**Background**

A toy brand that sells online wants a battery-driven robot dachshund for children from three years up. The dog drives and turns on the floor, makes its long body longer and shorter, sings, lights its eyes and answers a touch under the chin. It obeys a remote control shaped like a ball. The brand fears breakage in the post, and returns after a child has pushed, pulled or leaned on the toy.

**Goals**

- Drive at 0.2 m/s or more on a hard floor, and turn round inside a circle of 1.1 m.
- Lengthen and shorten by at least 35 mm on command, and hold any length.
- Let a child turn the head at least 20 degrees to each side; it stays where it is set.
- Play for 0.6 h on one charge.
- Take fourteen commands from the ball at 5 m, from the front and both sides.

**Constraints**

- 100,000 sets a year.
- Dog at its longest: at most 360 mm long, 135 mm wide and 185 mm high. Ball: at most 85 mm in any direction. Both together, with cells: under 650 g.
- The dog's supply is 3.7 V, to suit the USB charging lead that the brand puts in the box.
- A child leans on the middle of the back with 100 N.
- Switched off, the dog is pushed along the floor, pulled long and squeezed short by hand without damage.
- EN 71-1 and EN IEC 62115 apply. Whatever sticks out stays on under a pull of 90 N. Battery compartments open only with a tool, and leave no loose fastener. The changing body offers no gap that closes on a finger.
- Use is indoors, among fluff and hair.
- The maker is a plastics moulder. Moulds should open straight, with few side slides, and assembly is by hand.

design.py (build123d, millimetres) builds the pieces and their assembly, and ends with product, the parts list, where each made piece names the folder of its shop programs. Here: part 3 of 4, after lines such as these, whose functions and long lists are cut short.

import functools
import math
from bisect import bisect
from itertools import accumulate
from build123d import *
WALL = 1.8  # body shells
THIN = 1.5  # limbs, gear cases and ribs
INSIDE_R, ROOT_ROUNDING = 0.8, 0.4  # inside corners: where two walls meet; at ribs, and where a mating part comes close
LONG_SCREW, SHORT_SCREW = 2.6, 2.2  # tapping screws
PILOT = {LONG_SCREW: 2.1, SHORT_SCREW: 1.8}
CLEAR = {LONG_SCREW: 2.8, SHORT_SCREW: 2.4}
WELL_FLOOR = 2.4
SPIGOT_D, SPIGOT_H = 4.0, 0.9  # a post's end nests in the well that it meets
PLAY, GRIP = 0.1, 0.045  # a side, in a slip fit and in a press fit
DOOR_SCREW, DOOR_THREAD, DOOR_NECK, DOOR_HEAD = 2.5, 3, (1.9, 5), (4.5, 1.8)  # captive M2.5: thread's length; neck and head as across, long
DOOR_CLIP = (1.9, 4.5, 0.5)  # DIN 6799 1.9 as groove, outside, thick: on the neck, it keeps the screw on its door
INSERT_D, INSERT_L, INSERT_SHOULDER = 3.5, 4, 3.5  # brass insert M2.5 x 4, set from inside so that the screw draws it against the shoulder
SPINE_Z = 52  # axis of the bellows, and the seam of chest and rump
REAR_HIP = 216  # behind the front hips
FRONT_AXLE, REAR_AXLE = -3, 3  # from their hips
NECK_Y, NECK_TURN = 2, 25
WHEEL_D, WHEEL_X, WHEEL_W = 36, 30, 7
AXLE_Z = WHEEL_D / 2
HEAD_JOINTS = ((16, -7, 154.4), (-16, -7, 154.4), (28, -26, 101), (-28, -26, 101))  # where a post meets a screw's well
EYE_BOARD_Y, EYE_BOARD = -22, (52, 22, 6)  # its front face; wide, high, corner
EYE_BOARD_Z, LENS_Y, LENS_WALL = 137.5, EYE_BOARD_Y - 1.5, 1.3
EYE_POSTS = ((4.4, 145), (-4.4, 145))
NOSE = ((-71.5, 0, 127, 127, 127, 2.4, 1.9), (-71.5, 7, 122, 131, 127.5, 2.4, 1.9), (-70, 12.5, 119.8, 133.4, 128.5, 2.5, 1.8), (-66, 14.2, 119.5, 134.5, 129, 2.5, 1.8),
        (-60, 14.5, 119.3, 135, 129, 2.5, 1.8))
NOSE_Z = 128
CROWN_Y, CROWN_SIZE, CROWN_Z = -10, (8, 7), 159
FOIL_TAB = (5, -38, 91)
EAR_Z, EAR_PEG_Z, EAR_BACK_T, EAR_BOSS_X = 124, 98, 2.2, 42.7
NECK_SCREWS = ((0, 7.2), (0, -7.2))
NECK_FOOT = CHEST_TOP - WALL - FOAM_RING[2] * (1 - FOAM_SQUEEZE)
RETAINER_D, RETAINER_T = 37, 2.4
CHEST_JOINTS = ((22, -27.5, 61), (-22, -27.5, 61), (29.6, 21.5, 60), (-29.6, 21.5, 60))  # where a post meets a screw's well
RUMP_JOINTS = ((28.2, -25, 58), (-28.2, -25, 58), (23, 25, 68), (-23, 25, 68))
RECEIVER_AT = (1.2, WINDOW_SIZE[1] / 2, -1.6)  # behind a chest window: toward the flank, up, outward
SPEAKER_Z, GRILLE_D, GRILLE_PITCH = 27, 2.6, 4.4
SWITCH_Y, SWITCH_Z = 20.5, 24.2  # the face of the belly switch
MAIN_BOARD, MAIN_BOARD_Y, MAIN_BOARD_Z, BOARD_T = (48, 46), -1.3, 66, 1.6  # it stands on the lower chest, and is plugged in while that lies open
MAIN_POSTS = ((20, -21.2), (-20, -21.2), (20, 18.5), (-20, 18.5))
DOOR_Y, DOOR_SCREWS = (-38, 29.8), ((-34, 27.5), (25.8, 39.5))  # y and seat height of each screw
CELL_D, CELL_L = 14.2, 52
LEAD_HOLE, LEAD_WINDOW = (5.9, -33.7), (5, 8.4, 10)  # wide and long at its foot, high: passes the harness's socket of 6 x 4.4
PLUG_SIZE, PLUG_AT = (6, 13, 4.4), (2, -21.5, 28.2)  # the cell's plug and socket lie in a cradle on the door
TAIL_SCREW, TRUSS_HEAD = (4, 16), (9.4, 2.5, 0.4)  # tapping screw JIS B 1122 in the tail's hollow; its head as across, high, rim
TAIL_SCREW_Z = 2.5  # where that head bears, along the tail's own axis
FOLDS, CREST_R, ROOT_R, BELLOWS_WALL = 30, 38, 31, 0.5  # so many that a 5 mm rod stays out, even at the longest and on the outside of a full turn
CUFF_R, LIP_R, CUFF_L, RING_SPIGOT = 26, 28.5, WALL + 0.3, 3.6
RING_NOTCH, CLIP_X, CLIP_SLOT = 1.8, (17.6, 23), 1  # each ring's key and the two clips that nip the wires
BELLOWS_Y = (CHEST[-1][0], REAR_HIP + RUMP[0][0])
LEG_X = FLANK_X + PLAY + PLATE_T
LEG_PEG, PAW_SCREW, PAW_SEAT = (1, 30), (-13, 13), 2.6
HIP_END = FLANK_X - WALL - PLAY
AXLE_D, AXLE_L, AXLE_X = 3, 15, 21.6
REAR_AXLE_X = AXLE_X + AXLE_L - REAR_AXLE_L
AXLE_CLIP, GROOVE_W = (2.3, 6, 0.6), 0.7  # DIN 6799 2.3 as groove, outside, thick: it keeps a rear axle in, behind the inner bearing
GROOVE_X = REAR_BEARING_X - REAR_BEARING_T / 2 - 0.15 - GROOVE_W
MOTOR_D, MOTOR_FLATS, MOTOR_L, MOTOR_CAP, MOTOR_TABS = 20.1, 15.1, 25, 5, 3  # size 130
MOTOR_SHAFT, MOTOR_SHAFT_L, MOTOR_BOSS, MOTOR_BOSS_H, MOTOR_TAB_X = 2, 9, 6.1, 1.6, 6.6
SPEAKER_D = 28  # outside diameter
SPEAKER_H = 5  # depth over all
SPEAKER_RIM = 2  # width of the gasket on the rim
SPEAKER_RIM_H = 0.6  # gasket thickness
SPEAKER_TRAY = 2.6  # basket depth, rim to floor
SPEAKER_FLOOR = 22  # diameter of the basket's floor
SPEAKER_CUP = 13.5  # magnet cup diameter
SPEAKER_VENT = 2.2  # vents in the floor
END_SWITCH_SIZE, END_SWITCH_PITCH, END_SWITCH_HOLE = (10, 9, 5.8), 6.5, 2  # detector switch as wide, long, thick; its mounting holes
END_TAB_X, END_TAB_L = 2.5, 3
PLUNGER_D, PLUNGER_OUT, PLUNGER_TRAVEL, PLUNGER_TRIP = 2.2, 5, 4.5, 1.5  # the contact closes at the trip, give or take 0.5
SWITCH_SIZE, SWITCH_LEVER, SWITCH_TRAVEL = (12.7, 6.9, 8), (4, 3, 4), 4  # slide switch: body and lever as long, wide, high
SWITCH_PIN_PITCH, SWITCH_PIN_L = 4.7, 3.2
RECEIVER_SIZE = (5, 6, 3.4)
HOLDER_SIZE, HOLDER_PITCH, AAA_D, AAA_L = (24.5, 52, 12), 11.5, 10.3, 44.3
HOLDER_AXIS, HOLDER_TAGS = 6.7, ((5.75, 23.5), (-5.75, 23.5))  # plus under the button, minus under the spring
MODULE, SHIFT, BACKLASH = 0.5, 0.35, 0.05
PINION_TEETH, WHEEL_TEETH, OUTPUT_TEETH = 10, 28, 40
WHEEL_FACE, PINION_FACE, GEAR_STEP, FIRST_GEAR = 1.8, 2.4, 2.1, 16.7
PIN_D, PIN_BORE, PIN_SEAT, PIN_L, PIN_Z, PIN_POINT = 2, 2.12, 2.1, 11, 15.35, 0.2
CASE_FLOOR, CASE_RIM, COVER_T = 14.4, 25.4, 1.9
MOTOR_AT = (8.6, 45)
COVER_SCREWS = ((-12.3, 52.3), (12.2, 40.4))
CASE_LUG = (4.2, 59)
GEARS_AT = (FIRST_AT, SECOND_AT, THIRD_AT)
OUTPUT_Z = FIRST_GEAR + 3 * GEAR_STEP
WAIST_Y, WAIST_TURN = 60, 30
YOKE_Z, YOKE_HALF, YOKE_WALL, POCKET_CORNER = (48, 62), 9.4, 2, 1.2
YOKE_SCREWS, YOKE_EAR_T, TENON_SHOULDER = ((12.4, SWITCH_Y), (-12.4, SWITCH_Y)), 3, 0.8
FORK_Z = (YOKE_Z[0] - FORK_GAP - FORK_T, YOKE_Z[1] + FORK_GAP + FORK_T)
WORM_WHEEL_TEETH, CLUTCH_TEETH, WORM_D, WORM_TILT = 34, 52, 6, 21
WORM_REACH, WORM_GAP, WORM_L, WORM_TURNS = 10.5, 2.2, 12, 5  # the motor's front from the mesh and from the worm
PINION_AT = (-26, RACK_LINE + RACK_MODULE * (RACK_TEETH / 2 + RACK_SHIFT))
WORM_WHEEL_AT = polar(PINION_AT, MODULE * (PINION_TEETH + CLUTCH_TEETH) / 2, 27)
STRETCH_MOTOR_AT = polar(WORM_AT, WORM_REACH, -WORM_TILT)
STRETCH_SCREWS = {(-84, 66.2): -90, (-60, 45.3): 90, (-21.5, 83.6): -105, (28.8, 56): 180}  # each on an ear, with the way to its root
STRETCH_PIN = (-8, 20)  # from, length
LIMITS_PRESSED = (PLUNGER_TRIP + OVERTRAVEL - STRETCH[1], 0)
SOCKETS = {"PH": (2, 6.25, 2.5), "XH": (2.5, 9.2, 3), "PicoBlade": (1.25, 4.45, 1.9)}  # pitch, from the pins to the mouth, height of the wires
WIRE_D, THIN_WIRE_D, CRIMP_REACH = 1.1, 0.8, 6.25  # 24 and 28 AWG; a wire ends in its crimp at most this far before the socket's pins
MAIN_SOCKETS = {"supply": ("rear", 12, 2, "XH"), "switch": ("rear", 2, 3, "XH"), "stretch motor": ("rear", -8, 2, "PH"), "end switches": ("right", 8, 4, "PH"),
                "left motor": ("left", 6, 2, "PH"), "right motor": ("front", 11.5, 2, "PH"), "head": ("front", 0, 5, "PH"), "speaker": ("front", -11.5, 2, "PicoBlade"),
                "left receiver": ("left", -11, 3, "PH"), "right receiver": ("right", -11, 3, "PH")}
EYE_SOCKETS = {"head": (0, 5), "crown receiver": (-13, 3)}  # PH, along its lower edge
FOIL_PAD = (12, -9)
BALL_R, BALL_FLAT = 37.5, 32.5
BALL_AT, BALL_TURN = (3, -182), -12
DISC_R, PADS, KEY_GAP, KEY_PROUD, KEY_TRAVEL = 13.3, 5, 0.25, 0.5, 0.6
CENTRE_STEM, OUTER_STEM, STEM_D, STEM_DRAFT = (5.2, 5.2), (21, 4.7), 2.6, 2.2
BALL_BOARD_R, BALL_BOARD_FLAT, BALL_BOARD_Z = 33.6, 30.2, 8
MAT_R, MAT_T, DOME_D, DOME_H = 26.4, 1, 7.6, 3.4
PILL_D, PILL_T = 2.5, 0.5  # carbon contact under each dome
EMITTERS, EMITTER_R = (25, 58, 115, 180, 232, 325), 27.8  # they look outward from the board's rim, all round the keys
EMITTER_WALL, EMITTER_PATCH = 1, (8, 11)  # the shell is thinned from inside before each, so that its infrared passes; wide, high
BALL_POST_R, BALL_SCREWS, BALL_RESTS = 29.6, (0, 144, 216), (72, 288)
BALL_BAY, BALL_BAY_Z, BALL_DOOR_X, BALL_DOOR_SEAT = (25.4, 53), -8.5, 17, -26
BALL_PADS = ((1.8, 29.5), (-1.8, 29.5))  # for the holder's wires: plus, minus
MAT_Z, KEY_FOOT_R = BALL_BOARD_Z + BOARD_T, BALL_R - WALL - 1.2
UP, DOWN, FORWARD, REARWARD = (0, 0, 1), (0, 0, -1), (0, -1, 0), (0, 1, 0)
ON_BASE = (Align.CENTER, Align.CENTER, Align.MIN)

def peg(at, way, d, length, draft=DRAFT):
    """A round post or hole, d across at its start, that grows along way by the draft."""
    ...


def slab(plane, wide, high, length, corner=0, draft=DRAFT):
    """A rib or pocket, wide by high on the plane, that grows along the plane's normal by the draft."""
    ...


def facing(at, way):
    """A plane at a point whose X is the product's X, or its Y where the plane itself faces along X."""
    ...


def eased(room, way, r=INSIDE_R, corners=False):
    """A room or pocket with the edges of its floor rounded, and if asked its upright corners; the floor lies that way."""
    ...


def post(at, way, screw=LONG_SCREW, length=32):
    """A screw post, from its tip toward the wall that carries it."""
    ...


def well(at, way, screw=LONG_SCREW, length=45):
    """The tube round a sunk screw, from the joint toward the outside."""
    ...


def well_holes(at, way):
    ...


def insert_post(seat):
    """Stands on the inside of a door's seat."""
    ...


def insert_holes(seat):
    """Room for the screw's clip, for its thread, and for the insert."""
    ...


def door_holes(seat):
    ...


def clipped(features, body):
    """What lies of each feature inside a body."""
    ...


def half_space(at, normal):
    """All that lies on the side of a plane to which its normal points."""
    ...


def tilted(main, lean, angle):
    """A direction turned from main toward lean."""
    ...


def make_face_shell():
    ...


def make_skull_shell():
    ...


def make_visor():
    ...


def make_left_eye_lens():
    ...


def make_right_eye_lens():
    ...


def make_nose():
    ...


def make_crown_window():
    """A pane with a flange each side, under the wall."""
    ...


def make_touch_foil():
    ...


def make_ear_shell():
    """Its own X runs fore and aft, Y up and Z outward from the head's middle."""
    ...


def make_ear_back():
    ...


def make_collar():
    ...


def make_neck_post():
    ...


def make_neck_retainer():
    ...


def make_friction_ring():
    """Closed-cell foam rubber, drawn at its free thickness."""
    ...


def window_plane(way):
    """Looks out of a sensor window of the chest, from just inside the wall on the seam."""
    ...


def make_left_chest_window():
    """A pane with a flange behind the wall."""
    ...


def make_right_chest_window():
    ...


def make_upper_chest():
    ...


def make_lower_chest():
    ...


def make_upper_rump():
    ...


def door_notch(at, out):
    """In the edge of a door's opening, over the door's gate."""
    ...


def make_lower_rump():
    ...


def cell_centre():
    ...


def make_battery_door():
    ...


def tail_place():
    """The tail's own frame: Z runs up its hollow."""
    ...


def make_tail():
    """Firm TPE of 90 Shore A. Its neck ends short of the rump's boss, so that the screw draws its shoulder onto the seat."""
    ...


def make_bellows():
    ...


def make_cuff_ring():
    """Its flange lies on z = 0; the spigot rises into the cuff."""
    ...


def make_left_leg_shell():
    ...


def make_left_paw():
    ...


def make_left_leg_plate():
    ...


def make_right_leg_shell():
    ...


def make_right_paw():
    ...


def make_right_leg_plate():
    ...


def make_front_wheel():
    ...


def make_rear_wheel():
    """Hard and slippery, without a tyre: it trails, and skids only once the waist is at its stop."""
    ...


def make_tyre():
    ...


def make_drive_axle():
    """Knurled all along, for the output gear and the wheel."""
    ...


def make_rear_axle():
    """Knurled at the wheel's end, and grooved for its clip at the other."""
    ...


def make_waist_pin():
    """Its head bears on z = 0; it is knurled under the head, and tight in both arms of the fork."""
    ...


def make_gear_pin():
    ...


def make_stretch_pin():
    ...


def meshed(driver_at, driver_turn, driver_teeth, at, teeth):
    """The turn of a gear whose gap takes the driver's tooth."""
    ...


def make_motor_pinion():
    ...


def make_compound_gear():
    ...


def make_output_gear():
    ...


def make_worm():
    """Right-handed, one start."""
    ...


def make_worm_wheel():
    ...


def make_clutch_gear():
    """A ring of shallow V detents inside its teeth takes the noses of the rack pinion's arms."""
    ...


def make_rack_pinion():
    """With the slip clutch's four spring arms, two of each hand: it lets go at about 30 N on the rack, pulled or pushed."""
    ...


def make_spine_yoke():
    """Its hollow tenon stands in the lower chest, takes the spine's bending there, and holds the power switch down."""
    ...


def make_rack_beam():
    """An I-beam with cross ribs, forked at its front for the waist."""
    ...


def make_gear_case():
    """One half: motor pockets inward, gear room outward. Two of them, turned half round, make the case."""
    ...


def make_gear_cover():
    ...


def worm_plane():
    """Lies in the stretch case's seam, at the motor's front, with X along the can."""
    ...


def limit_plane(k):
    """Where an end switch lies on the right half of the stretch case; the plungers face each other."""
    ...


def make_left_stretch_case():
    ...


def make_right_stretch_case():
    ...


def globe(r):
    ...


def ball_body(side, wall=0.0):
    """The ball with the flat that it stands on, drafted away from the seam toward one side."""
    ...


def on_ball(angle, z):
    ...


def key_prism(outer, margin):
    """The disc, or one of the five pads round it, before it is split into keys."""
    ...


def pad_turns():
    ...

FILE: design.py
def make_ball_front():
    with BuildPart() as shell:
        add(ball_body(1))
        add(ball_body(1, WALL), mode=Mode.SUBTRACT)
        split(bisect_by=Plane.XY)
        wide, high = EMITTER_PATCH
        patch = slab(facing((BALL_R - WALL, 0, high), DOWN), 4 * WALL, wide, high + 1) & globe(BALL_R - EMITTER_WALL)
        add([Rot(0, 0, a) * patch for a in EMITTERS], mode=Mode.SUBTRACT)
        features = [post(on_ball(a, MAT_Z), UP) for a in BALL_SCREWS] + [peg(on_ball(a, MAT_Z), UP, 2.4, 20) for a in BALL_RESTS]
        add(clipped(features, ball_body(1, WALL / 2)))
        add([peg(on_ball(a, MAT_Z), DOWN, SPIGOT_D, BOARD_T + SPIGOT_H, -2) - peg(on_ball(a, MAT_Z), DOWN, PILOT[LONG_SCREW], 3, 0) for a in BALL_SCREWS])
        add(key_prism(False, KEY_GAP), mode=Mode.SUBTRACT)
        add([Rot(0, 0, a) * key_prism(True, KEY_GAP) for a in pad_turns()], mode=Mode.SUBTRACT)
    return shell.part


def ball_bay(wall=0.0):
    """The holder's bay and the steps for the door's screws, open to the back."""
    with BuildPart() as block:
        room = slab(facing((0, 0, BALL_BAY_Z + wall), DOWN), BALL_BAY[0] + 2 * wall, BALL_BAY[1] + 2 * wall, 32, 1 + wall, 0.55)
        add(eased(room, UP, ROOT_ROUNDING + wall))
        add(slab(facing((0, 0, BALL_DOOR_SEAT + wall), DOWN), 2 * (BALL_DOOR_X + 4.3 + wall), 8.6 + 2 * wall, 14, 2 + wall, 0.55))
    return block.part


def ball_door_seats():
    return [(way * BALL_DOOR_X, 0, BALL_DOOR_SEAT) for way in (1, -1)]


def make_ball_back():
    joints = [on_ball(a, BALL_BOARD_Z) for a in BALL_SCREWS]
    with BuildPart() as shell:
        add(ball_body(-1))
        add(ball_body(-1, WALL), mode=Mode.SUBTRACT)
        split(bisect_by=Plane.XY, keep=Keep.BOTTOM)
        add(clipped([ball_bay(THIN)], ball_body(-1, WALL / 2)))
        fillet(shell.edges(Select.NEW), INSIDE_R)
        add(clipped([well(at, DOWN) for at in joints], ball_body(-1, WALL / 2)))
        add([insert_post(seat) for seat in ball_door_seats()])
        add(ball_bay(), mode=Mode.SUBTRACT)
        add([door_notch((way * (BALL_DOOR_X + 4.3), 0, BALL_DOOR_SEAT - 2), (1, 0, 0)) for way in (1, -1)], mode=Mode.SUBTRACT)
        add([hole for seat in ball_door_seats() for hole in insert_holes(seat)], mode=Mode.SUBTRACT)
        add([peg((*at, BALL_BAY_Z), UP, 2.4, THIN, 0) for at in HOLDER_TAGS], mode=Mode.SUBTRACT)
        add([hole for at in joints for hole in well_holes(at, DOWN)], mode=Mode.SUBTRACT)
    return shell.part


def make_ball_door():
    seats = ball_door_seats()
    with BuildPart() as door:
        with BuildSketch(Plane.XY.offset(-15)):
            RectangleRounded(*BALL_BAY, 1)
            RectangleRounded(2 * BALL_DOOR_X + 8.3, 8.3, 2)
        extrude(amount=-25)
        add(globe(BALL_R), mode=Mode.INTERSECT)
        add(globe(BALL_R - THIN), mode=Mode.SUBTRACT)
        add(clipped([well(at, DOWN, SHORT_SCREW, 12) for at in seats], globe(BALL_R - THIN / 2)))
        add(clipped([slab(facing((0, y, BALL_BAY_Z - HOLDER_SIZE[2] - PLAY), DOWN), 20, 1.2, 20) for y in (15, -15)], globe(BALL_R - THIN / 2)))  # keep the cells in
        fillet(door.edges(Select.NEW), ROOT_ROUNDING)
        add([hole for seat in seats for hole in door_holes(seat)], mode=Mode.SUBTRACT)
    return door.part


def key(outer, way=1):
    """A quarter of the disc or half a pad: a cap, a flange under the shell and a stem down to the mat."""
    x, y = OUTER_STEM if outer else CENTRE_STEM
    gaps = [half_space(Vector(toward) * 0.15 + (0, 0, 25), tilted(Vector(toward) * -1, UP, 0.55)) for toward in ((0, way, 0), (1, 0, 0))[:2 - outer]]
    with BuildPart() as cap:
        add(key_prism(outer, 0).cut(*gaps) & globe(BALL_R + KEY_PROUD))
        add(key_prism(outer, 0.85).cut(*gaps) & globe(BALL_R - WALL - 0.15))
        add(globe(KEY_FOOT_R), mode=Mode.SUBTRACT)
        add(clipped([peg((x, way * y, MAT_Z + DOME_H), UP, STEM_D, 25, STEM_DRAFT)], globe(BALL_R - WALL)))
    return cap.part


def make_centre_key():
    return key(False)


def make_left_pad_key():
    return key(True, 1)


def make_right_pad_key():
    return key(True, -1)


def key_spots():
    """Where the fourteen stems meet the mat."""
    centre = [Vector(CENTRE_STEM).rotate(Axis.Z, 90 * k) for k in range(4)]
    return [(v.X, v.Y) for v in centre + [Vector(OUTER_STEM[0], way * OUTER_STEM[1]).rotate(Axis.Z, a) for way in (1, -1) for a in pad_turns()]]


def make_key_mat():
    """Each dome folds under its key, and lays the carbon pill that is moulded to its tip on the board."""
    foot, cup_r, tip = DOME_D / 2, STEM_D / 2 + 0.03, KEY_TRAVEL + PILL_T
    with BuildPart() as dome:
        with BuildSketch(Plane.XZ):
            Polygon((0, tip), (PILL_D / 2, tip), (1.4, 2.5), (1.8, 2.5), (foot - 0.7, 0.7), (foot - 0.7, 0), (foot, 0), (foot, MAT_T), (2.4, 2.9), (2.35, DOME_H + 1), (cup_r, DOME_H + 1), (cup_r, DOME_H), (0, DOME_H), align=None)
        revolve(axis=Axis.Z)
    with BuildPart() as mat:
        with BuildSketch():
            Circle(MAT_R)
            with Locations(key_spots()):
                Circle(foot - 0.3, mode=Mode.SUBTRACT)
        extrude(amount=MAT_T)
        with Locations(key_spots()):
            add(dome.part)
    return mat.part


# ======== Boards


def main_board_holes():
    return [(x, y - MAIN_BOARD_Y) for x, y in MAIN_POSTS]


def make_main_board():
    with BuildPart() as board:
        with BuildSketch():
            Rectangle(*MAIN_BOARD)
            with Locations(main_board_holes()):
                Circle(CLEAR[SHORT_SCREW] / 2, mode=Mode.SUBTRACT)
        extrude(amount=BOARD_T)
    return board.part


def eye_board_corners():
    x, y, cut = EYE_BOARD[0] / 2, EYE_BOARD[1] / 2, EYE_BOARD[2]
    return [(-x, -y), (x, -y), (x, y - cut), (x - cut, y), (cut - x, y), (-x, y - cut)]


def eye_board_holes():
    return [(x, z - EYE_BOARD_Z) for x, z in EYE_POSTS]


def make_eye_board():
    with BuildPart() as board:
        with BuildSketch():
            Polygon(*eye_board_corners(), align=None)
            with Locations(eye_board_holes()):
                Circle(CLEAR[SHORT_SCREW] / 2, mode=Mode.SUBTRACT)
        extrude(amount=BOARD_T)
    return board.part


def make_ball_board():
    with BuildPart() as board:
        with BuildSketch():
            Circle(BALL_BOARD_R)
            with Locations((0, -BALL_BOARD_FLAT)):
                Rectangle(2 * BALL_R, 10, align=(Align.CENTER, Align.MAX), mode=Mode.SUBTRACT)
            with Locations([on_ball(a, 0) for a in BALL_SCREWS]):
                Circle(SPIGOT_D / 2 + PLAY, mode=Mode.SUBTRACT)
        extrude(amount=BOARD_T)
    return board.part


# ======== Bought parts


def tapping_screw(d, length, head_d=None):
    """Pan head with a cross recess; head_d gives it a washer flange."""
    head, high = {LONG_SCREW: (4.9, 2.16), SHORT_SCREW: (4.2, 1.83)}[d]
    flange = [(head_d / 2, 0), (head_d / 2, 0.7), (head / 2, 0.7)] if head_d else [(head / 2, 0)]
    with BuildPart() as screw:
        with BuildSketch(Plane.XZ):
            Polygon((0, -length), (0.1 * d, -length), (d / 2, 0.8 * d - length), (d / 2, 0), *flange, (head / 2, 0.55 * high), (head / 3, high), (0, high), align=None)
        revolve(axis=Axis.Z)
        with Locations((0, 0, high)):
            Box(0.5 * head, 0.45, high, mode=Mode.SUBTRACT)
            Box(0.45, 0.5 * head, high, mode=Mode.SUBTRACT)
    return screw.part


def make_tail_screw():
    """Truss head with a cross recess."""
    (d, length), (head, high, rim) = TAIL_SCREW, TRUSS_HEAD
    with BuildPart() as screw:
        with BuildSketch(Plane.XZ):
            with BuildLine():
                Polyline((0, high), (0, -length), (0.1 * d, -length), (d / 2, 0.8 * d - length), (d / 2, 0), (head / 2, 0), (head / 2, rim))
                TangentArc((0, high), (head / 2, rim), tangent=(1, 0))
            make_face()
        revolve(axis=Axis.Z)
        with Locations((0, 0, high)):
            Box(d, 0.7, high, mode=Mode.SUBTRACT)
            Box(0.7, d, high, mode=Mode.SUBTRACT)
    return screw.part


def make_door_screw():
    """Pan head with a cross recess, a plain neck and a short thread."""
    (head, high), (neck, neck_l), r = DOOR_HEAD, DOOR_NECK, DOOR_SCREW / 2
    tip = -neck_l - DOOR_THREAD
    with BuildPart() as screw:
        with BuildSketch(Plane.XZ):
            Polygon((0, tip), (r - 0.3, tip), (r, tip + 0.3), (r, -neck_l), (neck / 2, -neck_l), (neck / 2, 0), (head / 2, 0), (head / 2, 0.55 * high), (head / 3, high), (0, high), align=None)
        revolve(axis=Axis.Z)
        with Locations((0, 0, high)):
            Box(0.5 * head, 0.45, high, mode=Mode.SUBTRACT)
            Box(0.45, 0.5 * head, high, mode=Mode.SUBTRACT)
    return screw.part


def make_insert():
    with BuildPart() as insert:
        Cylinder(INSERT_D / 2, INSERT_L, align=(Align.CENTER, Align.CENTER, Align.MAX))
        Hole(DOOR_SCREW / 2)
    return insert.part


def e_clip(groove, outside, thick):
    """Its mouth opens along -X."""
    with BuildPart() as clip:
        with BuildSketch():
            Circle(outside / 2)
            Circle(groove / 2, mode=Mode.SUBTRACT)
            Rectangle(outside, 0.85 * groove, align=(Align.MAX, Align.CENTER), mode=Mode.SUBTRACT)
        extrude(amount=thick)
    return clip.part


def make_contact_pill():
    with BuildPart() as pill:
        Cylinder(PILL_D / 2, PILL_T, align=ON_BASE)
    return pill.part


def make_motor():
    """Size 130: its front lies on z = 0 and its flats face along Y."""
    with BuildPart() as motor:
        for less, top, length in ((0, 0, MOTOR_L - MOTOR_CAP), (1, MOTOR_CAP - MOTOR_L, MOTOR_CAP)):  # can, end cap
            with BuildSketch(Plane.XY.offset(top)):
                Circle((MOTOR_D - less) / 2)
                Rectangle(MOTOR_D + 1, MOTOR_FLATS - less, mode=Mode.INTERSECT)
            extrude(amount=-length)
        fillet(motor.faces().sort_by(Axis.Z)[-1].edges(), 0.9)
        Cylinder(MOTOR_BOSS / 2, MOTOR_BOSS_H, align=ON_BASE)
        Cylinder(MOTOR_SHAFT / 2 + 0.02, 2 * MOTOR_BOSS_H + 2, mode=Mode.SUBTRACT)
        add(peg((0, 0, -MOTOR_L), DOWN, MOTOR_BOSS, MOTOR_TABS / 2, 0))
        with Locations([(way * MOTOR_TAB_X, 0, -MOTOR_L - MOTOR_TABS / 2) for way in (1, -1)]):
            Box(0.4, 2, MOTOR_TABS)
    return motor.part


def make_motor_shaft():
    with BuildPart() as shaft:
        add(peg((0, 0, -MOTOR_BOSS_H - 0.9), UP, MOTOR_SHAFT, MOTOR_SHAFT_L + MOTOR_BOSS_H + 0.9, 0))
        chamfer(shaft.edges().group_by(Axis.Z)[-1], 0.2)
    return shaft.part

def make_speaker_basket():
    a, b, g = SPEAKER_D / 2 - SPEAKER_RIM - 0.8, SPEAKER_FLOOR / 2, -SPEAKER_RIM_H
    with BuildPart() as basket:
        with BuildSketch(Plane.XZ):  # 0.5 mm sheet, pressed to a tray with a flat rim
            with BuildLine():
                Polyline((0, -SPEAKER_TRAY), (b, -SPEAKER_TRAY), (a, g), (SPEAKER_D / 2, g), (SPEAKER_D / 2, g - 0.5), (a + 0.5, g - 0.5), (b + 0.4, -SPEAKER_TRAY - 0.5), (0, -SPEAKER_TRAY - 0.5), close=True)
            make_face()
        revolve(axis=Axis.Z)
        with PolarLocations((SPEAKER_CUP + SPEAKER_FLOOR) / 4, 6):
            Cylinder(SPEAKER_VENT / 2, 100, mode=Mode.SUBTRACT)
        with Locations((0, 0, -SPEAKER_H)):
            Cylinder(SPEAKER_CUP / 2, SPEAKER_H - SPEAKER_TRAY, align=(Align.CENTER, Align.CENTER, Align.MIN))  # the magnet in its cup
        fillet(basket.edges().group_by(Axis.Z)[0], 0.5)
    return basket.part


def make_speaker_cone():
    a, g, c = SPEAKER_D / 2 - SPEAKER_RIM, -SPEAKER_RIM_H, SPEAKER_CUP * 0.36
    roll, low = 0.07 * SPEAKER_D, -SPEAKER_TRAY + 0.6
    with BuildPart() as cone:
        with BuildSketch(Plane.XZ):  # rim, roll, cone and dome: one curve drawn twice, 0.25 mm apart
            with BuildLine():
                for up in (0, 0.25):
                    Line((a - 0.02, g + up), (a - 0.8, g + up))
                    ThreePointArc((a - 0.8, g + up), (a - 0.8 - roll / 2, g + up + 0.1 * roll), (a - 0.8 - roll, g + up))
                    Line((a - 0.8 - roll, g + up), (c, low + up))
                    ThreePointArc((c, low + up), (c / 2, low + up + 0.19 * c), (0, low + up + 0.25 * c))
                Line((a - 0.02, g), (a - 0.02, g + 0.25))
                Line((0, low + 0.25 * c), (0, low + 0.25 * c + 0.25))
            make_face()
        revolve(axis=Axis.Z)
    return cone.part


def make_speaker_gasket():
    with BuildPart() as gasket:
        Cylinder(SPEAKER_D / 2, SPEAKER_RIM_H, align=(Align.CENTER, Align.CENTER, Align.MAX))
        Cylinder(SPEAKER_D / 2 - SPEAKER_RIM, SPEAKER_RIM_H, align=(Align.CENTER, Align.CENTER, Align.MAX), mode=Mode.SUBTRACT)
    return gasket.part


def make_speaker_terminals():
    wide = (SPEAKER_FLOOR - SPEAKER_CUP) / 2 - 0.6
    with BuildPart() as terminals:
        with Locations((0, -(SPEAKER_FLOOR + SPEAKER_CUP) / 4, -SPEAKER_TRAY - 0.5)):
            Box(SPEAKER_CUP * 0.38, wide, 0.6, align=(Align.CENTER, Align.CENTER, Align.MAX))
        with Locations((-SPEAKER_CUP * 0.1, -(SPEAKER_FLOOR + SPEAKER_CUP) / 4, -SPEAKER_TRAY - 1.1), (SPEAKER_CUP * 0.1, -(SPEAKER_FLOOR + SPEAKER_CUP) / 4, -SPEAKER_TRAY - 1.1)):
            Cylinder(min(wide, SPEAKER_CUP * 0.2) * 0.4, 0.2, align=(Align.CENTER, Align.CENTER, Align.MAX))  # solder
    return terminals.part


def make_end_switch():
    """It lies on z = 0, and its plunger points along Y."""
    _, long, thick = END_SWITCH_SIZE
    with BuildPart() as case:
        Box(*END_SWITCH_SIZE, align=ON_BASE)
        chamfer(case.edges().filter_by(Axis.Z), 0.4)
        with GridLocations(END_SWITCH_PITCH, 0, 2, 1):
            Cylinder(END_SWITCH_HOLE / 2, thick, align=ON_BASE, mode=Mode.SUBTRACT)
        add(peg((0, long / 2, thick / 2), FORWARD, PLUNGER_D + PLAY, PLUNGER_TRAVEL + 3, 0), mode=Mode.SUBTRACT)  # the plunger's guide
    return case.part


def make_end_switch_plunger():
    _, long, thick = END_SWITCH_SIZE
    with BuildPart() as plunger:
        add(peg((0, long / 2 + PLUNGER_OUT, thick / 2), FORWARD, PLUNGER_D, PLUNGER_OUT + 3, 0))
        fillet(plunger.edges().group_by(Axis.Y)[-1], PLUNGER_D / 5)
    return plunger.part


def make_end_switch_terminals():
    _, long, thick = END_SWITCH_SIZE
    with BuildPart() as tabs:
        with Locations([(way * END_TAB_X, -(long + END_TAB_L) / 2, thick / 2) for way in (1, -1)]):
            Box(0.5, END_TAB_L, 1.2)
    return tabs.part


def make_power_switch():
    """Its face lies on z = 0, and its three pins point up."""
    long, wide, high = SWITCH_SIZE
    with BuildPart() as body:
        Box(long - 0.4, wide - 0.4, high, align=ON_BASE)  # base
        Box(long, wide, high - 0.8, align=ON_BASE)  # steel frame
        Box(SWITCH_LEVER[0] + SWITCH_TRAVEL + 0.2, SWITCH_LEVER[1] + 0.2, 1, align=ON_BASE, mode=Mode.SUBTRACT)
        with Locations([(k * SWITCH_PIN_PITCH, 0, high) for k in (-1, 0, 1)]):
            Box(1.2, 0.4, SWITCH_PIN_L, align=ON_BASE)
    return body.part


def make_power_lever():
    long, wide, high = SWITCH_LEVER
    with BuildPart() as lever:
        with Locations((0, 0, -high)):
            Box(long, wide, high + 0.95, align=ON_BASE)
    return lever.part


def make_receiver():
    """An infrared receiver: its window lies on z = 0, its three legs point to -Y. Seen from the window, from the left: output, ground, supply."""
    with BuildPart() as receiver:
        Box(*RECEIVER_SIZE, align=(Align.CENTER, Align.CENTER, Align.MAX))
        with Locations([(x, -RECEIVER_SIZE[1] / 2 - 1.5, -2.8) for x in (-1.9, 0, 1.9)]):
            Box(0.5, 3, 0.4)
    return receiver.part


def make_lithium_cell():
    with BuildPart() as cell:
        Cylinder(CELL_D / 2, CELL_L)
        fillet(cell.edges().filter_by(GeomType.CIRCLE), 0.8)
    return cell.part


def make_cell_plug():
    """A mated pair of 2 mm two-pole plugs."""
    with BuildPart() as plug:
        Box(*PLUG_SIZE)
        with Locations((0, -2, PLUG_SIZE[2] / 2 + 0.2)):
            Box(2.4, 4, 0.4)
    return plug.part


def make_aaa_cell():
    with BuildPart() as cell:
        Cylinder(AAA_D / 2, AAA_L - 1.2, align=ON_BASE)
        chamfer(cell.edges().filter_by(GeomType.CIRCLE), 0.4)
        Cylinder(1.85, AAA_L, align=ON_BASE)
    return cell.part


def make_cell_holder():
    """For two AAA cells along Y, with its springs drawn as fitted and the tags of its two leads underneath."""
    wide, long, high = HOLDER_SIZE
    with BuildPart() as tray:
        Box(wide, long, high, align=ON_BASE)
        fillet(tray.edges().filter_by(Axis.Z), 1)
        with Locations((0, 0, 1.5)):
            Box(wide - 2.2, long - 3, high, align=ON_BASE, mode=Mode.SUBTRACT)
            Box(1.1, long - 3, 3, align=ON_BASE)
        with Locations((0, 0, high)):
            Box(2 * wide, long / 2, high, mode=Mode.SUBTRACT)
        for way in (1, -1):
            add(peg((way * HOLDER_PITCH / 2, way * (long / 2 - 1.5), HOLDER_AXIS), (0, -way, 0), 3.4, 1, 0))
            add(peg((way * HOLDER_PITCH / 2, way * (1.5 - long / 2), HOLDER_AXIS), (0, way, 0), 6.4, long - 4 - AAA_L, -20))
        add([peg((x, y, 0), DOWN, 0.9, 4, 0) for x, y in HOLDER_TAGS])
    return tray.part


# ======== Places

SIDES = (1, -1)  # left, right
HIPS = (0, REAR_HIP)
ACROSS = Plane.YZ.location
NECK, RUMP_AT = Pos(0, NECK_Y, 0), Pos(0, REAR_HIP, 0)
STRETCH_CASE = RUMP_AT * ACROSS
STRETCH_MOTOR = STRETCH_CASE * Plane(STRETCH_MOTOR_AT, x_dir=UP, z_dir=-worm_plane().x_dir).location
MAIN_BOARD_AT = Pos(0, MAIN_BOARD_Y, MAIN_BOARD_Z)
EYE_BOARD_AT = Plane((0, EYE_BOARD_Y + BOARD_T, EYE_BOARD_Z), x_dir=(1, 0, 0), z_dir=FORWARD).location
SPEAKER_AT = Pos(0, FRONT_AXLE, SPEAKER_Z) * Rot(0, 180, 0)
SWITCH_AT = Pos(0, SWITCH_Y, SWITCH_Z)
BALL = Pos(*BALL_AT, BALL_FLAT) * Rot(0, 0, BALL_TURN) * ACROSS
HOLDER_AT = BALL * Pos(0, 0, BALL_BAY_Z) * Rot(0, 180, 0)
RECEIVERS = [Pos(0, CROWN_Y, CROWN_Z) * Rot(0, 0, 180), *(window_plane(side).location * Pos(side * RECEIVER_AT[0], *RECEIVER_AT[1:]) * Rot(0, 0, 180) for side in SIDES)]
LIMITS = [STRETCH_CASE * limit_plane(k).location for k in (0, 1)]
DOOR_SEATS = [*(RUMP_AT * Pos(0, y, z) for y, z in DOOR_SCREWS), *(BALL * Pos(*seat) * Rot(0, 0, 90) for seat in ball_door_seats())]  # each door lies on their -Z side


def sided(side, y):
    """The frame of what the left and the right side share: Y up and Z outward."""
    return Pos(0, y, 0) * Rot(0, 0, 90 - 90 * side) * ACROSS


def leg_at(side, hip):
    return Pos(side * LEG_X, hip, 0) * ACROSS


def drive_motor(side):
    return sided(side, FRONT_AXLE) * Pos(*MOTOR_AT, CASE_FLOOR) * Rot(0, 0, 90)


def on_axles(z, axles=(FRONT_AXLE, REAR_HIP + REAR_AXLE)):
    return [sided(side, y) * Pos(0, AXLE_Z, z) for y in axles for side in SIDES]


def head_toward(way, at, back=0.0):
    """A screw's place: its head bears this far from a point, and looks that way."""
    return Plane(Vector(at) + Vector(way) * back, z_dir=way).location


def point(place, *at):
    return (place * Pos(*at)).position


def gear_turns():
    """The turns at which the teeth mesh: of the motor's pinion, then of the three compound gears."""
    turns, driver = [], ((0, AXLE_Z), 0, OUTPUT_TEETH)
    for at in (*GEARS_AT[::-1], MOTOR_AT):
        turns.insert(0, meshed(*driver, at, PINION_TEETH))
        driver = (at, turns[0], WHEEL_TEETH)
    return turns


WORM_WHEEL_TURN = meshed(PINION_AT, -90, CLUTCH_TEETH, WORM_WHEEL_AT, PINION_TEETH)
WORM_TURN = -90 - 360 * (WORM_REACH - WORM_GAP - WORM_L) / (math.pi * MODULE) - (WORM_WHEEL_TURN + WORM_TILT - 90) * WORM_WHEEL_TEETH - 180

# Screws by where they sit
LONG_SCREWS = {
    "skull": [head_toward(REARWARD, at, WELL_FLOOR) for at in HEAD_JOINTS],
    "chest": [head_toward(DOWN, at, WELL_FLOOR) for at in CHEST_JOINTS],
    "rump": [RUMP_AT * head_toward(DOWN, at, WELL_FLOOR) for at in RUMP_JOINTS],
    "nose": [head_toward(REARWARD, (0, NOSE[-1][0], NOSE_Z), THIN)],
    "neck": [NECK * head_toward(DOWN, (*at, NECK_FOOT), RETAINER_T) for at in NECK_SCREWS],
    "yoke": [head_toward(UP, (x, y, YOKE_Z[0]), YOKE_EAR_T) for x, y in YOKE_SCREWS],
    "ball": [BALL * head_toward(DOWN, on_ball(a, BALL_BOARD_Z), WELL_FLOOR) for a in BALL_SCREWS]}
SHORT_SCREWS = {
    "eye board": [EYE_BOARD_AT * head_toward(DOWN, at) for at in eye_board_holes()],
    "main board": [head_toward(UP, (*at, MAIN_BOARD_Z), BOARD_T) for at in MAIN_POSTS],
    "paws": [leg_at(side, hip) * head_toward((0, 0, -side), (*PAW_SCREW, side * PAW_SEAT), THIN) for hip in HIPS for side in SIDES],
    "lugs": [sided(side, FRONT_AXLE) * head_toward(UP, CASE_LUG, THIN) for side in SIDES],
    "covers": [sided(side, FRONT_AXLE) * head_toward(UP, at, CASE_RIM + COVER_T) for side in SIDES for at in COVER_SCREWS],
    "stretch case": [STRETCH_CASE * head_toward(UP, at, THIN) for at in STRETCH_SCREWS]}
WASHER_SCREWS = {
    "legs": [head_toward((-side, 0, 0), (side * HIP_END, hip, SPINE_Z)) for hip in HIPS for side in SIDES],
    "ears": [head_toward((-side, 0, 0), (side * EAR_BOSS_X, NECK_Y, EAR_Z)) for side in SIDES]}


def copies(name, *numbers):
    return [f"{name}-{n}" for n in numbers]


def screws(*seats):
    """The names of the screws in these seats."""
    names = {}
    for name, table in (("Long screw", LONG_SCREWS), ("Short screw", SHORT_SCREWS), ("Washer screw", WASHER_SCREWS)):
        for (seat, places), end in zip(table.items(), accumulate(map(len, table.values()))):
            names[seat] = copies(name, *range(end - len(places) + 1, end + 1))
    return [name for seat in seats for name in names[seat]]


# ======== Wiring

EDGES = {"front": FORWARD, "rear": REARWARD, "left": (1, 0, 0), "right": (-1, 0, 0)}


def poles(mouth, out, count, pitch, depth):
    """Where the wires run just before a socket, and where they end in its plug, from its last pin to its first."""
    along = Vector(out).cross(Vector(UP) if not Vector(out).Z else Vector(FORWARD))
    spots = [Vector(mouth) + along * (pitch * (k - (count - 1) / 2)) for k in range(count)]
    return [(spot + Vector(out) * 2, spot - Vector(out) * max(depth - CRIMP_REACH, 0)) for spot in spots]


def main_socket(name):
    edge, place, count, series = MAIN_SOCKETS[name]
    (x, y, _), (pitch, depth, high) = EDGES[edge], SOCKETS[series]
    return poles((x * MAIN_BOARD[0] / 2 if x else place, MAIN_BOARD_Y + y * MAIN_BOARD[1] / 2 if y else place, MAIN_BOARD_Z + BOARD_T + high), EDGES[edge], count, pitch, depth)


def eye_socket(name):
    (place, count), (pitch, depth, high) = EYE_SOCKETS[name], SOCKETS["PH"]
    return poles(point(EYE_BOARD_AT, place, -EYE_BOARD[1] / 2, BOARD_T + high), DOWN, count, pitch, depth)


def on(body, *points):
    return [(body, Vector(p)) for p in points]


def wire(colour, route, d=WIRE_D):
    spots = [p for _, p in route]
    ways = [((b - a).normalized() + (c - b).normalized()).normalized() for a, b, c in zip(spots, spots[1:], spots[2:])]
    ways = [(spots[1] - spots[0]).normalized(), *ways, (spots[-1] - spots[-2]).normalized()]
    return {"d": d, "finish": f"{colour} plastic", "through": [[body, list(p), list(way)] for (body, p), way in zip(route, ways)]}


def lead(starts, route, ends, across=(1, 0, 0), d=WIRE_D):
    """Wires from their terminals to their poles, side by side along a route."""
    colours = ("red", "black", "yellow", "white", "blue")
    shifts = [Vector(across) * (1.1 * d * (k - (len(starts) - 1) / 2)) for k in range(len(starts))]
    return [wire(colour, [*start, *((body, p + shift) for body, p in route), *end], d) for colour, start, shift, end in zip(colours, starts, shifts, ends)]


def into(body, socket):
    return [on(body, *pole) for pole in socket]


def through_bellows(x):
    """Through the clip of the rump's cuff ring and that of the chest's, in a wave that gives slack for the stretch and the waist."""
    front, rear = BELLOWS_Y
    clip = CUFF_L + BELLOWS_WALL + THIN
    half = ((x, -clip - 1.5, SPINE_Z), (x, -clip, SPINE_Z), (x, 2, SPINE_Z), (0.8 * x, 21, SPINE_Z + 16), (0.8 * x, 43, SPINE_Z - 18))
    return [*on("rump", *((u, rear - v, z) for u, v, z in half)), *on("chest", *((u, front + v, z) for u, v, z in half[::-1]))]


def wiring():
    rump = lambda *points: on("rump", *(point(RUMP_AT, *p) for p in points))
    plug_x, plug_y, plug_z = PLUG_AT
    inner, outer = (CLIP_X[1] - k * 1.1 * WIRE_D for k in (3.1, 1.1))  # two pairs lie in each clip
    cables = []
    for k, colour in enumerate(("red", "black")):  # the cell's own lead; the supply, with a loop that lets its socket come out of the bay; the switch's lead
        x, z = plug_x + 1 - 2 * k, plug_z
        cables.append(wire(colour, rump((-5 - k, -27.5, 34), (-5 - k, -24, 29), (-5 - k, -15.5, z), (-1.2 - 1.5 * k, -11.8 - k, z), (x, plug_y + 6.5, z))))
        x, y = LEAD_HOLE[0], LEAD_HOLE[1] - 0.6 + 1.2 * k
        supply = rump((plug_x + 1 - 2 * k, plug_y - 6.5, z - 0.6), (4.6, -30.4, 26.4), (x, y, 28.5), (x + 1.5, y - 0.6, 33), (13 + k, -33, 37), (15 + k, -16, 38),
                      (17 + k, -10, 44), (18 + k, -17, 50), (18.4 + 1.2 * k, -33, SPINE_Z))
        to_board = on("chest", (18 + 1.2 * k, 23.2, 55.5), (16 + 1.2 * k, 25, 62), (12 + 2 * k, 27.4, 67.4), *main_socket("supply")[k])
        cables.append(wire(colour, [*supply, *through_bellows(inner + (k - 0.5) * 1.1 * WIRE_D), *to_board]))
        pin = point(SWITCH_AT, k * SWITCH_PIN_PITCH, 0, SWITCH_SIZE[2] + SWITCH_PIN_L - 0.5)
        cables.append(wire("red", on("chest", pin, (2 * k, 23, 36.4), (1 + 2 * k, 28, 37), (11 + 1.2 * k, 31, 46), (11 + 1.2 * k, 31.5, 61), (1 + 5 * k, 29, 69), *main_socket("switch")[2 * k])))

    tabs = [point(STRETCH_MOTOR, side * MOTOR_TAB_X, 0, 0.4 - MOTOR_L - MOTOR_TABS) for side in SIDES]
    starts = [on("rump", tabs[0], tabs[0] + (4, 0, -1)), on("rump", tabs[1], tabs[1] + (5, 2.6, -1.5), tabs[1] + (16, 1.5, -2.5))]
    route = [*rump((16, 20, 66), (17, -24, 61), (21, -35, 53.4)), *through_bellows(outer), *on("chest", (21.4, 23.2, 56), (18, 25.6, 61), (8, 27, 64), (-4, 29, 66), (-8, 27.4, 69.4))]
    cables += lead(starts, route, into("chest", main_socket("stretch motor")))

    ends = into("chest", main_socket("end switches"))
    pins = [[point(place, side * END_TAB_X, 0.2 - END_SWITCH_SIZE[1] / 2 - END_TAB_L, END_SWITCH_SIZE[2] / 2) for side in SIDES] for place in LIMITS]
    route = [*rump((-15, -42, 63), (-17.6, -33, 63), (-19, -30, 57), (-19.2, -34, 52.4)), *through_bellows(-inner),
             *on("chest", (-17.6, 22.6, 54), (-15.4, 18, 59.4), (-18, 13.4, 61), (-26, 11.4, 62), (-30, 10.4, 66.6))]
    cables += lead([on("rump", p, p + (-2.4, -1.6, 1.6)) for p in pins[0]], route, ends[2:])
    route = [*rump((-17, 14, 55), (-21, -26, 53)), *through_bellows(-outer), *on("chest", (-23, 22.6, 55.4), (-24, 18.5, 61), (-27, 12, 63.6), (-30, 7, 66.6))]
    cables += lead([on("rump", p, p + (-3.4, 0.8, 0), p + (-6.4, -3, 0)) for p in pins[1]], route, ends[:2])

    for side, name, route in ((1, "left motor", ((-11, 7, 59.6), (0, 8, 61), (17, 8, 61.6), (26, 6.4, 62.4), (30, 6, 66.6))), (-1, "right motor", ((11.6, -17, 58.6), (11.5, -26, 60), (11.5, -30, 65.6)))):
        motor, back = drive_motor(side), 0.4 - MOTOR_L - MOTOR_TABS
        starts = [[(MOTOR_TAB_X, 0, back), (11, -0.2, back)], [(-MOTOR_TAB_X, 0, back), (-4, -4.6, back), (4, -4.6, back), (11, -1.1, back)]]
        cables += lead([on("chest", *(point(motor, *p) for p in start)) for start in starts], on("chest", *route), into("chest", main_socket(name)), (0, 1, 0) if side > 0 else (1, 0, 0))

    starts = [on("chest", point(SPEAKER_AT, side * 1.35, -9, -3.9)) for side in SIDES]
    cables += lead(starts, on("chest", (-2, -19, 31.6), (-6.5, -24.5, 36), (-8, -27, 50), (-11.5, -30, 65.6)), into("chest", main_socket("speaker")), d=THIN_WIRE_D)

    legs = [[point(place, x, -5.8, -2.8) for x in (1.9, 0, -1.9)] for place in RECEIVERS]  # supply, ground, output
    for side, name, pins in zip(SIDES, ("left receiver", "right receiver"), legs[1:]):
        cables += lead([on("chest", p) for p in pins], on("chest", (side * 28, -21.4, 66), (side * 29.6, -15, 69)), into("chest", main_socket(name)), UP)
    cables += lead([on("head", p) for p in legs[0]], on("head", (-3, -1.5, 152), (-9, -6, 136), (-13, -16, 121), (-13, -21.5, 120.4)), into("head", eye_socket("crown receiver")))
    cables.append(wire("white", on("head", FOIL_TAB, (8, -34, 110), (12, -27, 125), point(EYE_BOARD_AT, *FOIL_PAD, BOARD_T))))

    starts = [start[::-1] for start in into("chest", main_socket("head"))]
    loop = ((0, -29.6, 66), (-1, -26, 56), (-1, -24.6, 44), (1, -28.6, 39), (4, -33, 45), (5.5, -33, 60), (5.5, -28.6, 71.6))  # 80 mm to plug it in with the chest open
    route = [*on("chest", *loop, (3, -21, 74.6), (0, -8, 73.6), (0, NECK_Y, 78)), *on("head", (0, NECK_Y, 93), (0, -8, 106), (0, -22, 117))]
    cables += lead(starts, route, into("head", eye_socket("head")))

    for colour, pin, (x, y) in zip(("red", "black"), HOLDER_TAGS, BALL_PADS):
        loop = ((-16 - x, 8, -4), (-8, -x, -3), (x, 8, -2), (x, y - 7, -1), (x, y - 1, 3), (x, y, BALL_BOARD_Z))  # slack to solder it with the ball open
        cables.append(wire(colour, on("chest", point(HOLDER_AT, *pin, -3.8), *(point(BALL, *p) for p in loop))))
    return cables


def put(names, way=None, travel=20, **more):
    """A step of the order."""
    step = {"put": [names] if isinstance(names, str) else list(names), **more}
    return step | {"from": list(way), "travel": travel} if way else step


def hinge(name, parent, place, **more):
    """A body of that name, which turns about a place's Z."""
    return {"name": name, "type": "hinge", "on": parent, "moves": name, "at": list(place.position), "axis": list(place.z_axis.direction), **more}


def made(material, finish, *names, **more):
    return {name: {"folder": name.lower().replace(" ", "_"), "material": material, "finish": finish, **more} for name in names}


if __name__ == "__main__":
    ear_shell, ear_back, receiver, cuff_ring = make_ear_shell(), make_ear_back(), make_receiver(), make_cuff_ring()
    right_leg_shell, right_paw, right_leg_plate = make_right_leg_shell(), make_right_paw(), make_right_leg_plate()
    front_wheel, tyre, rear_wheel, drive_axle, rear_axle = make_front_wheel(), make_tyre(), make_rear_wheel(), make_drive_axle(), make_rear_axle()
    gear_case, gear_cover, gear_pin, stretch_pin = make_gear_case(), make_gear_cover(), make_gear_pin(), make_stretch_pin()
    motor_pinion, compound_gear, output_gear = make_motor_pinion(), make_compound_gear(), make_output_gear()
    motor, motor_shaft = make_motor(), make_motor_shaft()
    limit_switch, limit_plunger, limit_terminals = make_end_switch(), make_end_switch_plunger(), make_end_switch_terminals()
    centre_key, left_pad_key, right_pad_key, aaa_cell = make_centre_key(), make_left_pad_key(), make_right_pad_key(), make_aaa_cell()
    long_screw, short_screw, washer_screw = tapping_screw(LONG_SCREW, 10), tapping_screw(SHORT_SCREW, 6.5), tapping_screw(LONG_SCREW, 10, 9)
    door_screw, insert, pill = make_door_screw(), make_insert(), make_contact_pill()
    axle_clip, door_clip = e_clip(*AXLE_CLIP), e_clip(*DOOR_CLIP)

    pinion_turn, *turns = gear_turns()
    cases = [sided(side, FRONT_AXLE) for side in SIDES]
    motors = [*map(drive_motor, SIDES), STRETCH_MOTOR]
    gears = [case * Pos(*at, FIRST_GEAR + k * GEAR_STEP) * Rot(0, 0, turns[k]) for case in cases for k, at in enumerate(GEARS_AT)]
    rack_pinion_at = STRETCH_CASE * Pos(*PINION_AT) * Rot(0, 0, -90)
    worm_wheel_at = STRETCH_CASE * Pos(*WORM_WHEEL_AT) * Rot(0, 0, WORM_WHEEL_TURN)
    cuff = CUFF_L + BELLOWS_WALL

    assembly = Compound(children=[
        make_lower_chest(),  # Lower chest-1
        make_upper_chest(),  # Upper chest-1
        window_plane(1).location * make_left_chest_window(),  # Left chest window-1
        window_plane(-1).location * make_right_chest_window(),  # Right chest window-1
        make_collar(),  # Collar-1
        NECK * make_neck_post(),  # Neck post-1
        NECK * Pos(0, 0, NECK_FOOT) * make_neck_retainer(),  # Neck retainer-1
        NECK * Pos(0, 0, NECK_FOOT) * make_friction_ring(),  # Friction ring-1
        make_face_shell(),  # Face shell-1
        make_skull_shell(),  # Skull shell-1
        make_visor(),  # Visor-1
        make_left_eye_lens(),  # Left eye lens-1
        make_right_eye_lens(),  # Right eye lens-1
        make_nose(),  # Nose-1
        make_crown_window(),  # Crown window-1
        make_touch_foil(),  # Touch foil-1
        *[sided(side, NECK_Y) * ear_shell for side in SIDES],  # Ear shell
        *[sided(side, NECK_Y) * ear_back for side in SIDES],  # Ear back
        head_toward(REARWARD, (0, BELLOWS_Y[0], SPINE_Z)) * make_bellows(),  # Bellows-1
        facing((0, BELLOWS_Y[0] - cuff, SPINE_Z), REARWARD).location * cuff_ring,  # Cuff ring-1
        facing((0, BELLOWS_Y[1] + cuff, SPINE_Z), FORWARD).location * cuff_ring,  # Cuff ring-2
        RUMP_AT * make_lower_rump(),  # Lower rump-1
        RUMP_AT * make_upper_rump(),  # Upper rump-1
        RUMP_AT * make_battery_door(),  # Battery door-1
        RUMP_AT * tail_place() * make_tail(),  # Tail-1
        *[leg_at(1, hip) * make_left_leg_shell() for hip in HIPS],  # Left leg shell
        *[leg_at(1, hip) * make_left_paw() for hip in HIPS],  # Left paw
        *[leg_at(1, hip) * make_left_leg_plate() for hip in HIPS],  # Left leg plate
        *[leg_at(-1, hip) * right_leg_shell for hip in HIPS],  # Right leg shell
        *[leg_at(-1, hip) * right_paw for hip in HIPS],  # Right paw
        *[leg_at(-1, hip) * right_leg_plate for hip in HIPS],  # Right leg plate
        *[place * front_wheel for place in on_axles(WHEEL_X)[:2]],  # Front wheel
        *[place * tyre for place in on_axles(WHEEL_X)[:2]],  # Tyre
        *[place * rear_wheel for place in on_axles(WHEEL_X)[2:]],  # Rear wheel
        *[place * drive_axle for place in on_axles(AXLE_X)[:2]],  # Drive axle
        *[place * rear_axle for place in on_axles(REAR_AXLE_X)[2:]],  # Rear axle
        *[place * Rot(0, 0, 90) * axle_clip for place in on_axles(GROOVE_X + (GROOVE_W - AXLE_CLIP[2]) / 2)[2:]],  # Axle clip
        *[case * gear_case for case in cases],  # Gear case
        *[case * gear_cover for case in cases],  # Gear cover
        *[case * Pos(*at, PIN_Z) * gear_pin for case in cases for at in GEARS_AT],  # Gear pin
        *[case * Pos(*MOTOR_AT, FIRST_GEAR - 0.5) * Rot(0, 0, pinion_turn) * motor_pinion for case in cases],  # Motor pinion
        *[place * compound_gear for place in gears],  # Compound gear
        *[place * output_gear for place in on_axles(OUTPUT_Z)[:2]],  # Output gear
        make_spine_yoke(),  # Spine yoke-1
        Pos(0, WAIST_Y, FORK_Z[1]) * make_waist_pin(),  # Waist pin-1
        make_rack_beam(),  # Rack beam-1
        STRETCH_CASE * make_left_stretch_case(),  # Left stretch case-1
        STRETCH_CASE * make_right_stretch_case(),  # Right stretch case-1
        *[STRETCH_CASE * Pos(*at, STRETCH_PIN[0]) * stretch_pin for at in (PINION_AT, WORM_WHEEL_AT)],  # Stretch pin
        rack_pinion_at * make_rack_pinion(),  # Rack pinion-1
        rack_pinion_at * make_clutch_gear(),  # Clutch gear-1
        worm_wheel_at * make_worm_wheel(),  # Worm wheel-1
        STRETCH_MOTOR * Pos(0, 0, WORM_GAP) * Rot(0, 0, WORM_TURN) * make_worm(),  # Worm-1
        *[place * motor for place in motors],  # Motor
        *[place * motor_shaft for place in motors],  # Motor shaft
        *[place * limit_switch for place in LIMITS],  # End switch
        *[place * Pos(0, -pressed, 0) * limit_plunger for place, pressed in zip(LIMITS, LIMITS_PRESSED)],  # End switch plunger
        *[place * limit_terminals for place in LIMITS],  # End switch terminals
        MAIN_BOARD_AT * make_main_board(),  # Main board-1
        EYE_BOARD_AT * make_eye_board(),  # Eye board-1
        *[place * receiver for place in RECEIVERS],  # Receiver
        SPEAKER_AT * make_speaker_basket(),  # Speaker basket-1
        SPEAKER_AT * make_speaker_cone(),  # Speaker cone-1
        SPEAKER_AT * make_speaker_gasket(),  # Speaker gasket-1
        SPEAKER_AT * make_speaker_terminals(),  # Speaker terminals-1
        SWITCH_AT * make_power_switch(),  # Power switch-1
        SWITCH_AT * Pos(SWITCH_TRAVEL / 2, 0, 0) * make_power_lever(),  # Power switch lever-1
        RUMP_AT * head_toward(FORWARD, cell_centre()) * make_lithium_cell(),  # Lithium cell-1
        RUMP_AT * Pos(*PLUG_AT) * make_cell_plug(),  # Cell plug-1
        BALL * make_ball_front(),  # Ball front-1
        BALL * make_ball_back(),  # Ball back-1
        BALL * make_ball_door(),  # Ball door-1
        *[BALL * Rot(0, 0, 90 * k) * centre_key for k in range(4)],  # Centre key
        *[BALL * Rot(0, 0, a) * left_pad_key for a in pad_turns()],  # Left pad key
        *[BALL * Rot(0, 0, a) * right_pad_key for a in pad_turns()],  # Right pad key
        BALL * Pos(0, 0, MAT_Z) * make_key_mat(),  # Key mat-1
        *[BALL * Pos(*at, MAT_Z + KEY_TRAVEL) * pill for at in key_spots()],  # Contact pill
        BALL * Pos(0, 0, BALL_BOARD_Z) * make_ball_board(),  # Ball board-1
        HOLDER_AT * make_cell_holder(),  # Cell holder-1
        *[HOLDER_AT * head_toward((0, side, 0), (side * HOLDER_PITCH / 2, side * (HOLDER_SIZE[1] / 2 - 2.5), HOLDER_AXIS), -AAA_L) * aaa_cell for side in SIDES],  # AAA cell
        *[place * long_screw for places in LONG_SCREWS.values() for place in places],  # Long screw
        *[place * short_screw for places in SHORT_SCREWS.values() for place in places],  # Short screw
        *[place * washer_screw for places in WASHER_SCREWS.values() for place in places],  # Washer screw
        RUMP_AT * tail_place() * head_toward(DOWN, (0, 0, TAIL_SCREW_Z)) * make_tail_screw(),  # Tail screw-1
        *[seat * head_toward(UP, (0, 0, INSERT_SHOULDER), INSERT_L) * insert for seat in DOOR_SEATS],  # Door insert
        *[seat * head_toward(DOWN, (0, 0, 0), THIN) * door_screw for seat in DOOR_SEATS],  # Door screw
        *[seat * door_clip for seat in DOOR_SEATS],  # Door clip
    ])

    WHITE, BLACK, GEAR = "#f1eff6 plastic", "#17171a plastic", "#f4f1e4 plastic"
    MOTOR, END_SWITCH = "small brushed DC motor 130, 3.7 V, 13000 rpm, knurled shaft", "detector switch 10 x 9 x 5.8, plunger travel 4.5, closes after 1.5, 0.1 A 30 V, solder tabs"
    SPEAKER = "small loudspeaker 28 x 5, 8 ohm, 0.5 W"
    POWER_SWITCH = "slide switch SPDT, 12.7 x 6.9, 4 mm travel, lever 4, 3 A"
    LEFT, RIGHT = (1, 0, 0), (-1, 0, 0)
    DRIVES = (("left", 1, LEFT), ("right", 2, RIGHT))
    STAGES = ("first", "second", "third")
    STRETCH_SPEED, WHEEL_SPEED = 30, 720
    keys = [*copies("Centre key", 1, 2, 3, 4), *(f"{hand} pad key-{n + 1}" for hand in ("Left", "Right") for n in range(PADS))]
    pills = copies("Contact pill", *range(1, len(keys) + 1))
    ball_out = BALL.z_axis.direction
    legs = [(hand, n, way, *pair) for (n, (hand, way)), *pair in zip(((n, s) for n in (1, 2) for s in (("Left", LEFT), ("Right", RIGHT))), screws("paws"), screws("legs"))]

    leg_copies = [[f"{hand} leg shell-{n}", f"{hand} paw-{n}", f"{hand} leg plate-{n}", *pair] for hand, n, _, *pair in legs]

    product = {
        "name": "Robot dachshund with ball remote",
        "yearly": 100000,
        "pieces": {
            **made("ABS", WHITE, "Face shell", "Skull shell", "Upper chest", "Lower chest", "Upper rump", "Lower rump", "Battery door", "Left leg shell", "Right leg shell",
                   "Left leg plate", "Right leg plate", "Neck post", "Neck retainer", "Ball front", "Ball back", "Ball door"),
            **made("ABS", BLACK, "Visor", "Nose", "Ear shell", "Ear back", "Collar", "Left paw", "Right paw", "Cuff ring", "Centre key", "Left pad key", "Right pad key"),
            **made("ABS", "#c9c9c4 plastic", "Gear case", "Gear cover", "Left stretch case", "Right stretch case", "Spine yoke"),
            **made("PC", "#f0b020 plastic", "Left eye lens", "Right eye lens"),
            **made("PC", "#bdb6d8 plastic", "Crown window", "Left chest window", "Right chest window"),
            **made("acetal (POM)", GEAR, "Motor pinion", "Compound gear", "Output gear", "Worm wheel", "Clutch gear", "Rack pinion", "Rack beam"),
            **made("acetal (POM)", BLACK, "Front wheel", "Rear wheel"),
            **made("PA6", GEAR, "Worm"),
            **made("TPE", BLACK, "Tail", "Tyre"),
            **made("PVC", "#26262a plastic", "Bellows", flexible=True),  # the soft, phthalate-free toy grade of 65 Shore A: 2 N fold it by the whole stroke
            **made("foam", "#303032 rubber", "Friction ring"),
            **made("silicone", "#d8d8d8 plastic", "Key mat"),
            **made("cold-heading steel C10C", "steel", "Drive axle", "Rear axle", "Gear pin", "Stretch pin", "Waist pin"),
            **made("FR4", "green", "Main board", "Eye board", "Ball board"),
            "Motor": {"bought": MOTOR, "material": "steel", "finish": "zinc steel", "grams": 16.6},
            "Motor shaft": {"bought": MOTOR, "material": "steel", "finish": "steel", "grams": 0.27},
            "End switch": {"bought": END_SWITCH, "material": "pbt", "finish": "black plastic", "grams": 0.6},
            "End switch plunger": {"bought": END_SWITCH, "material": "pbt", "finish": "red plastic", "grams": 0.04},
            "End switch terminals": {"bought": END_SWITCH, "material": "brass", "finish": "silver-plated", "grams": 0.03},
            "Power switch": {"bought": POWER_SWITCH, "material": "zinc steel", "finish": "zinc steel", "grams": 1.54},
            "Power switch lever": {"bought": POWER_SWITCH, "material": "pom", "finish": "black plastic", "grams": 0.3},
            "Speaker basket": {"bought": SPEAKER, "material": "zinc steel", "finish": "zinc steel", "grams": 5.2},
            "Speaker cone": {"bought": SPEAKER, "material": "paper or polyester film", "finish": "black", "grams": 0.16, "flexible": True},
            "Speaker gasket": {"bought": SPEAKER, "material": "grey board", "finish": "grey", "grams": 0.08},
            "Speaker terminals": {"bought": SPEAKER, "material": "epoxy board with solder pads", "finish": "green", "grams": 0.03},
            "Receiver": {"bought": "infrared receiver module 38 kHz, 2.7 to 5.5 V, 1 mA, pins OUT, GND, VS", "material": "epoxy", "finish": "black plastic", "grams": 0.3},
            "Touch foil": {"bought": "self-adhesive copper foil 20 x 20 x 0.1", "material": "copper", "finish": "copper", "grams": 0.4},
            "Contact pill": {"bought": "conductive carbon-silicone contact pill 2.5 x 0.5, under 100 ohm", "material": "silicone", "finish": "black rubber", "grams": 0.003},
            # The cell is unplugged and charged on the USB charger lead that is boxed with the toy; its thermistor works on its own protection circuit
            "Lithium cell": {"bought": "lithium-ion cell 14500, 3.7 V 600 mAh, with protection circuit, thermistor and lead", "material": "steel", "finish": "#2f62c4 plastic", "grams": 19},
            "Cell plug": {"bought": "wire-to-wire plug and socket, 2 poles, 2 mm pitch, 3 A", "material": "PA6", "finish": "white plastic", "grams": 0.4},
            "Cell holder": {"bought": "battery holder 2 x AAA, 52 x 24.5 x 12, with leads, 3 V", "material": "ABS", "finish": "black plastic", "grams": 5},
            "AAA cell": {"bought": "CELL AAA"},
            "Long screw": {"bought": "TAPPING 2.6x10"},
            "Short screw": {"bought": "TAPPING 2.2x6.5"},
            "Axle clip": {"bought": "DIN6799 2.3"},
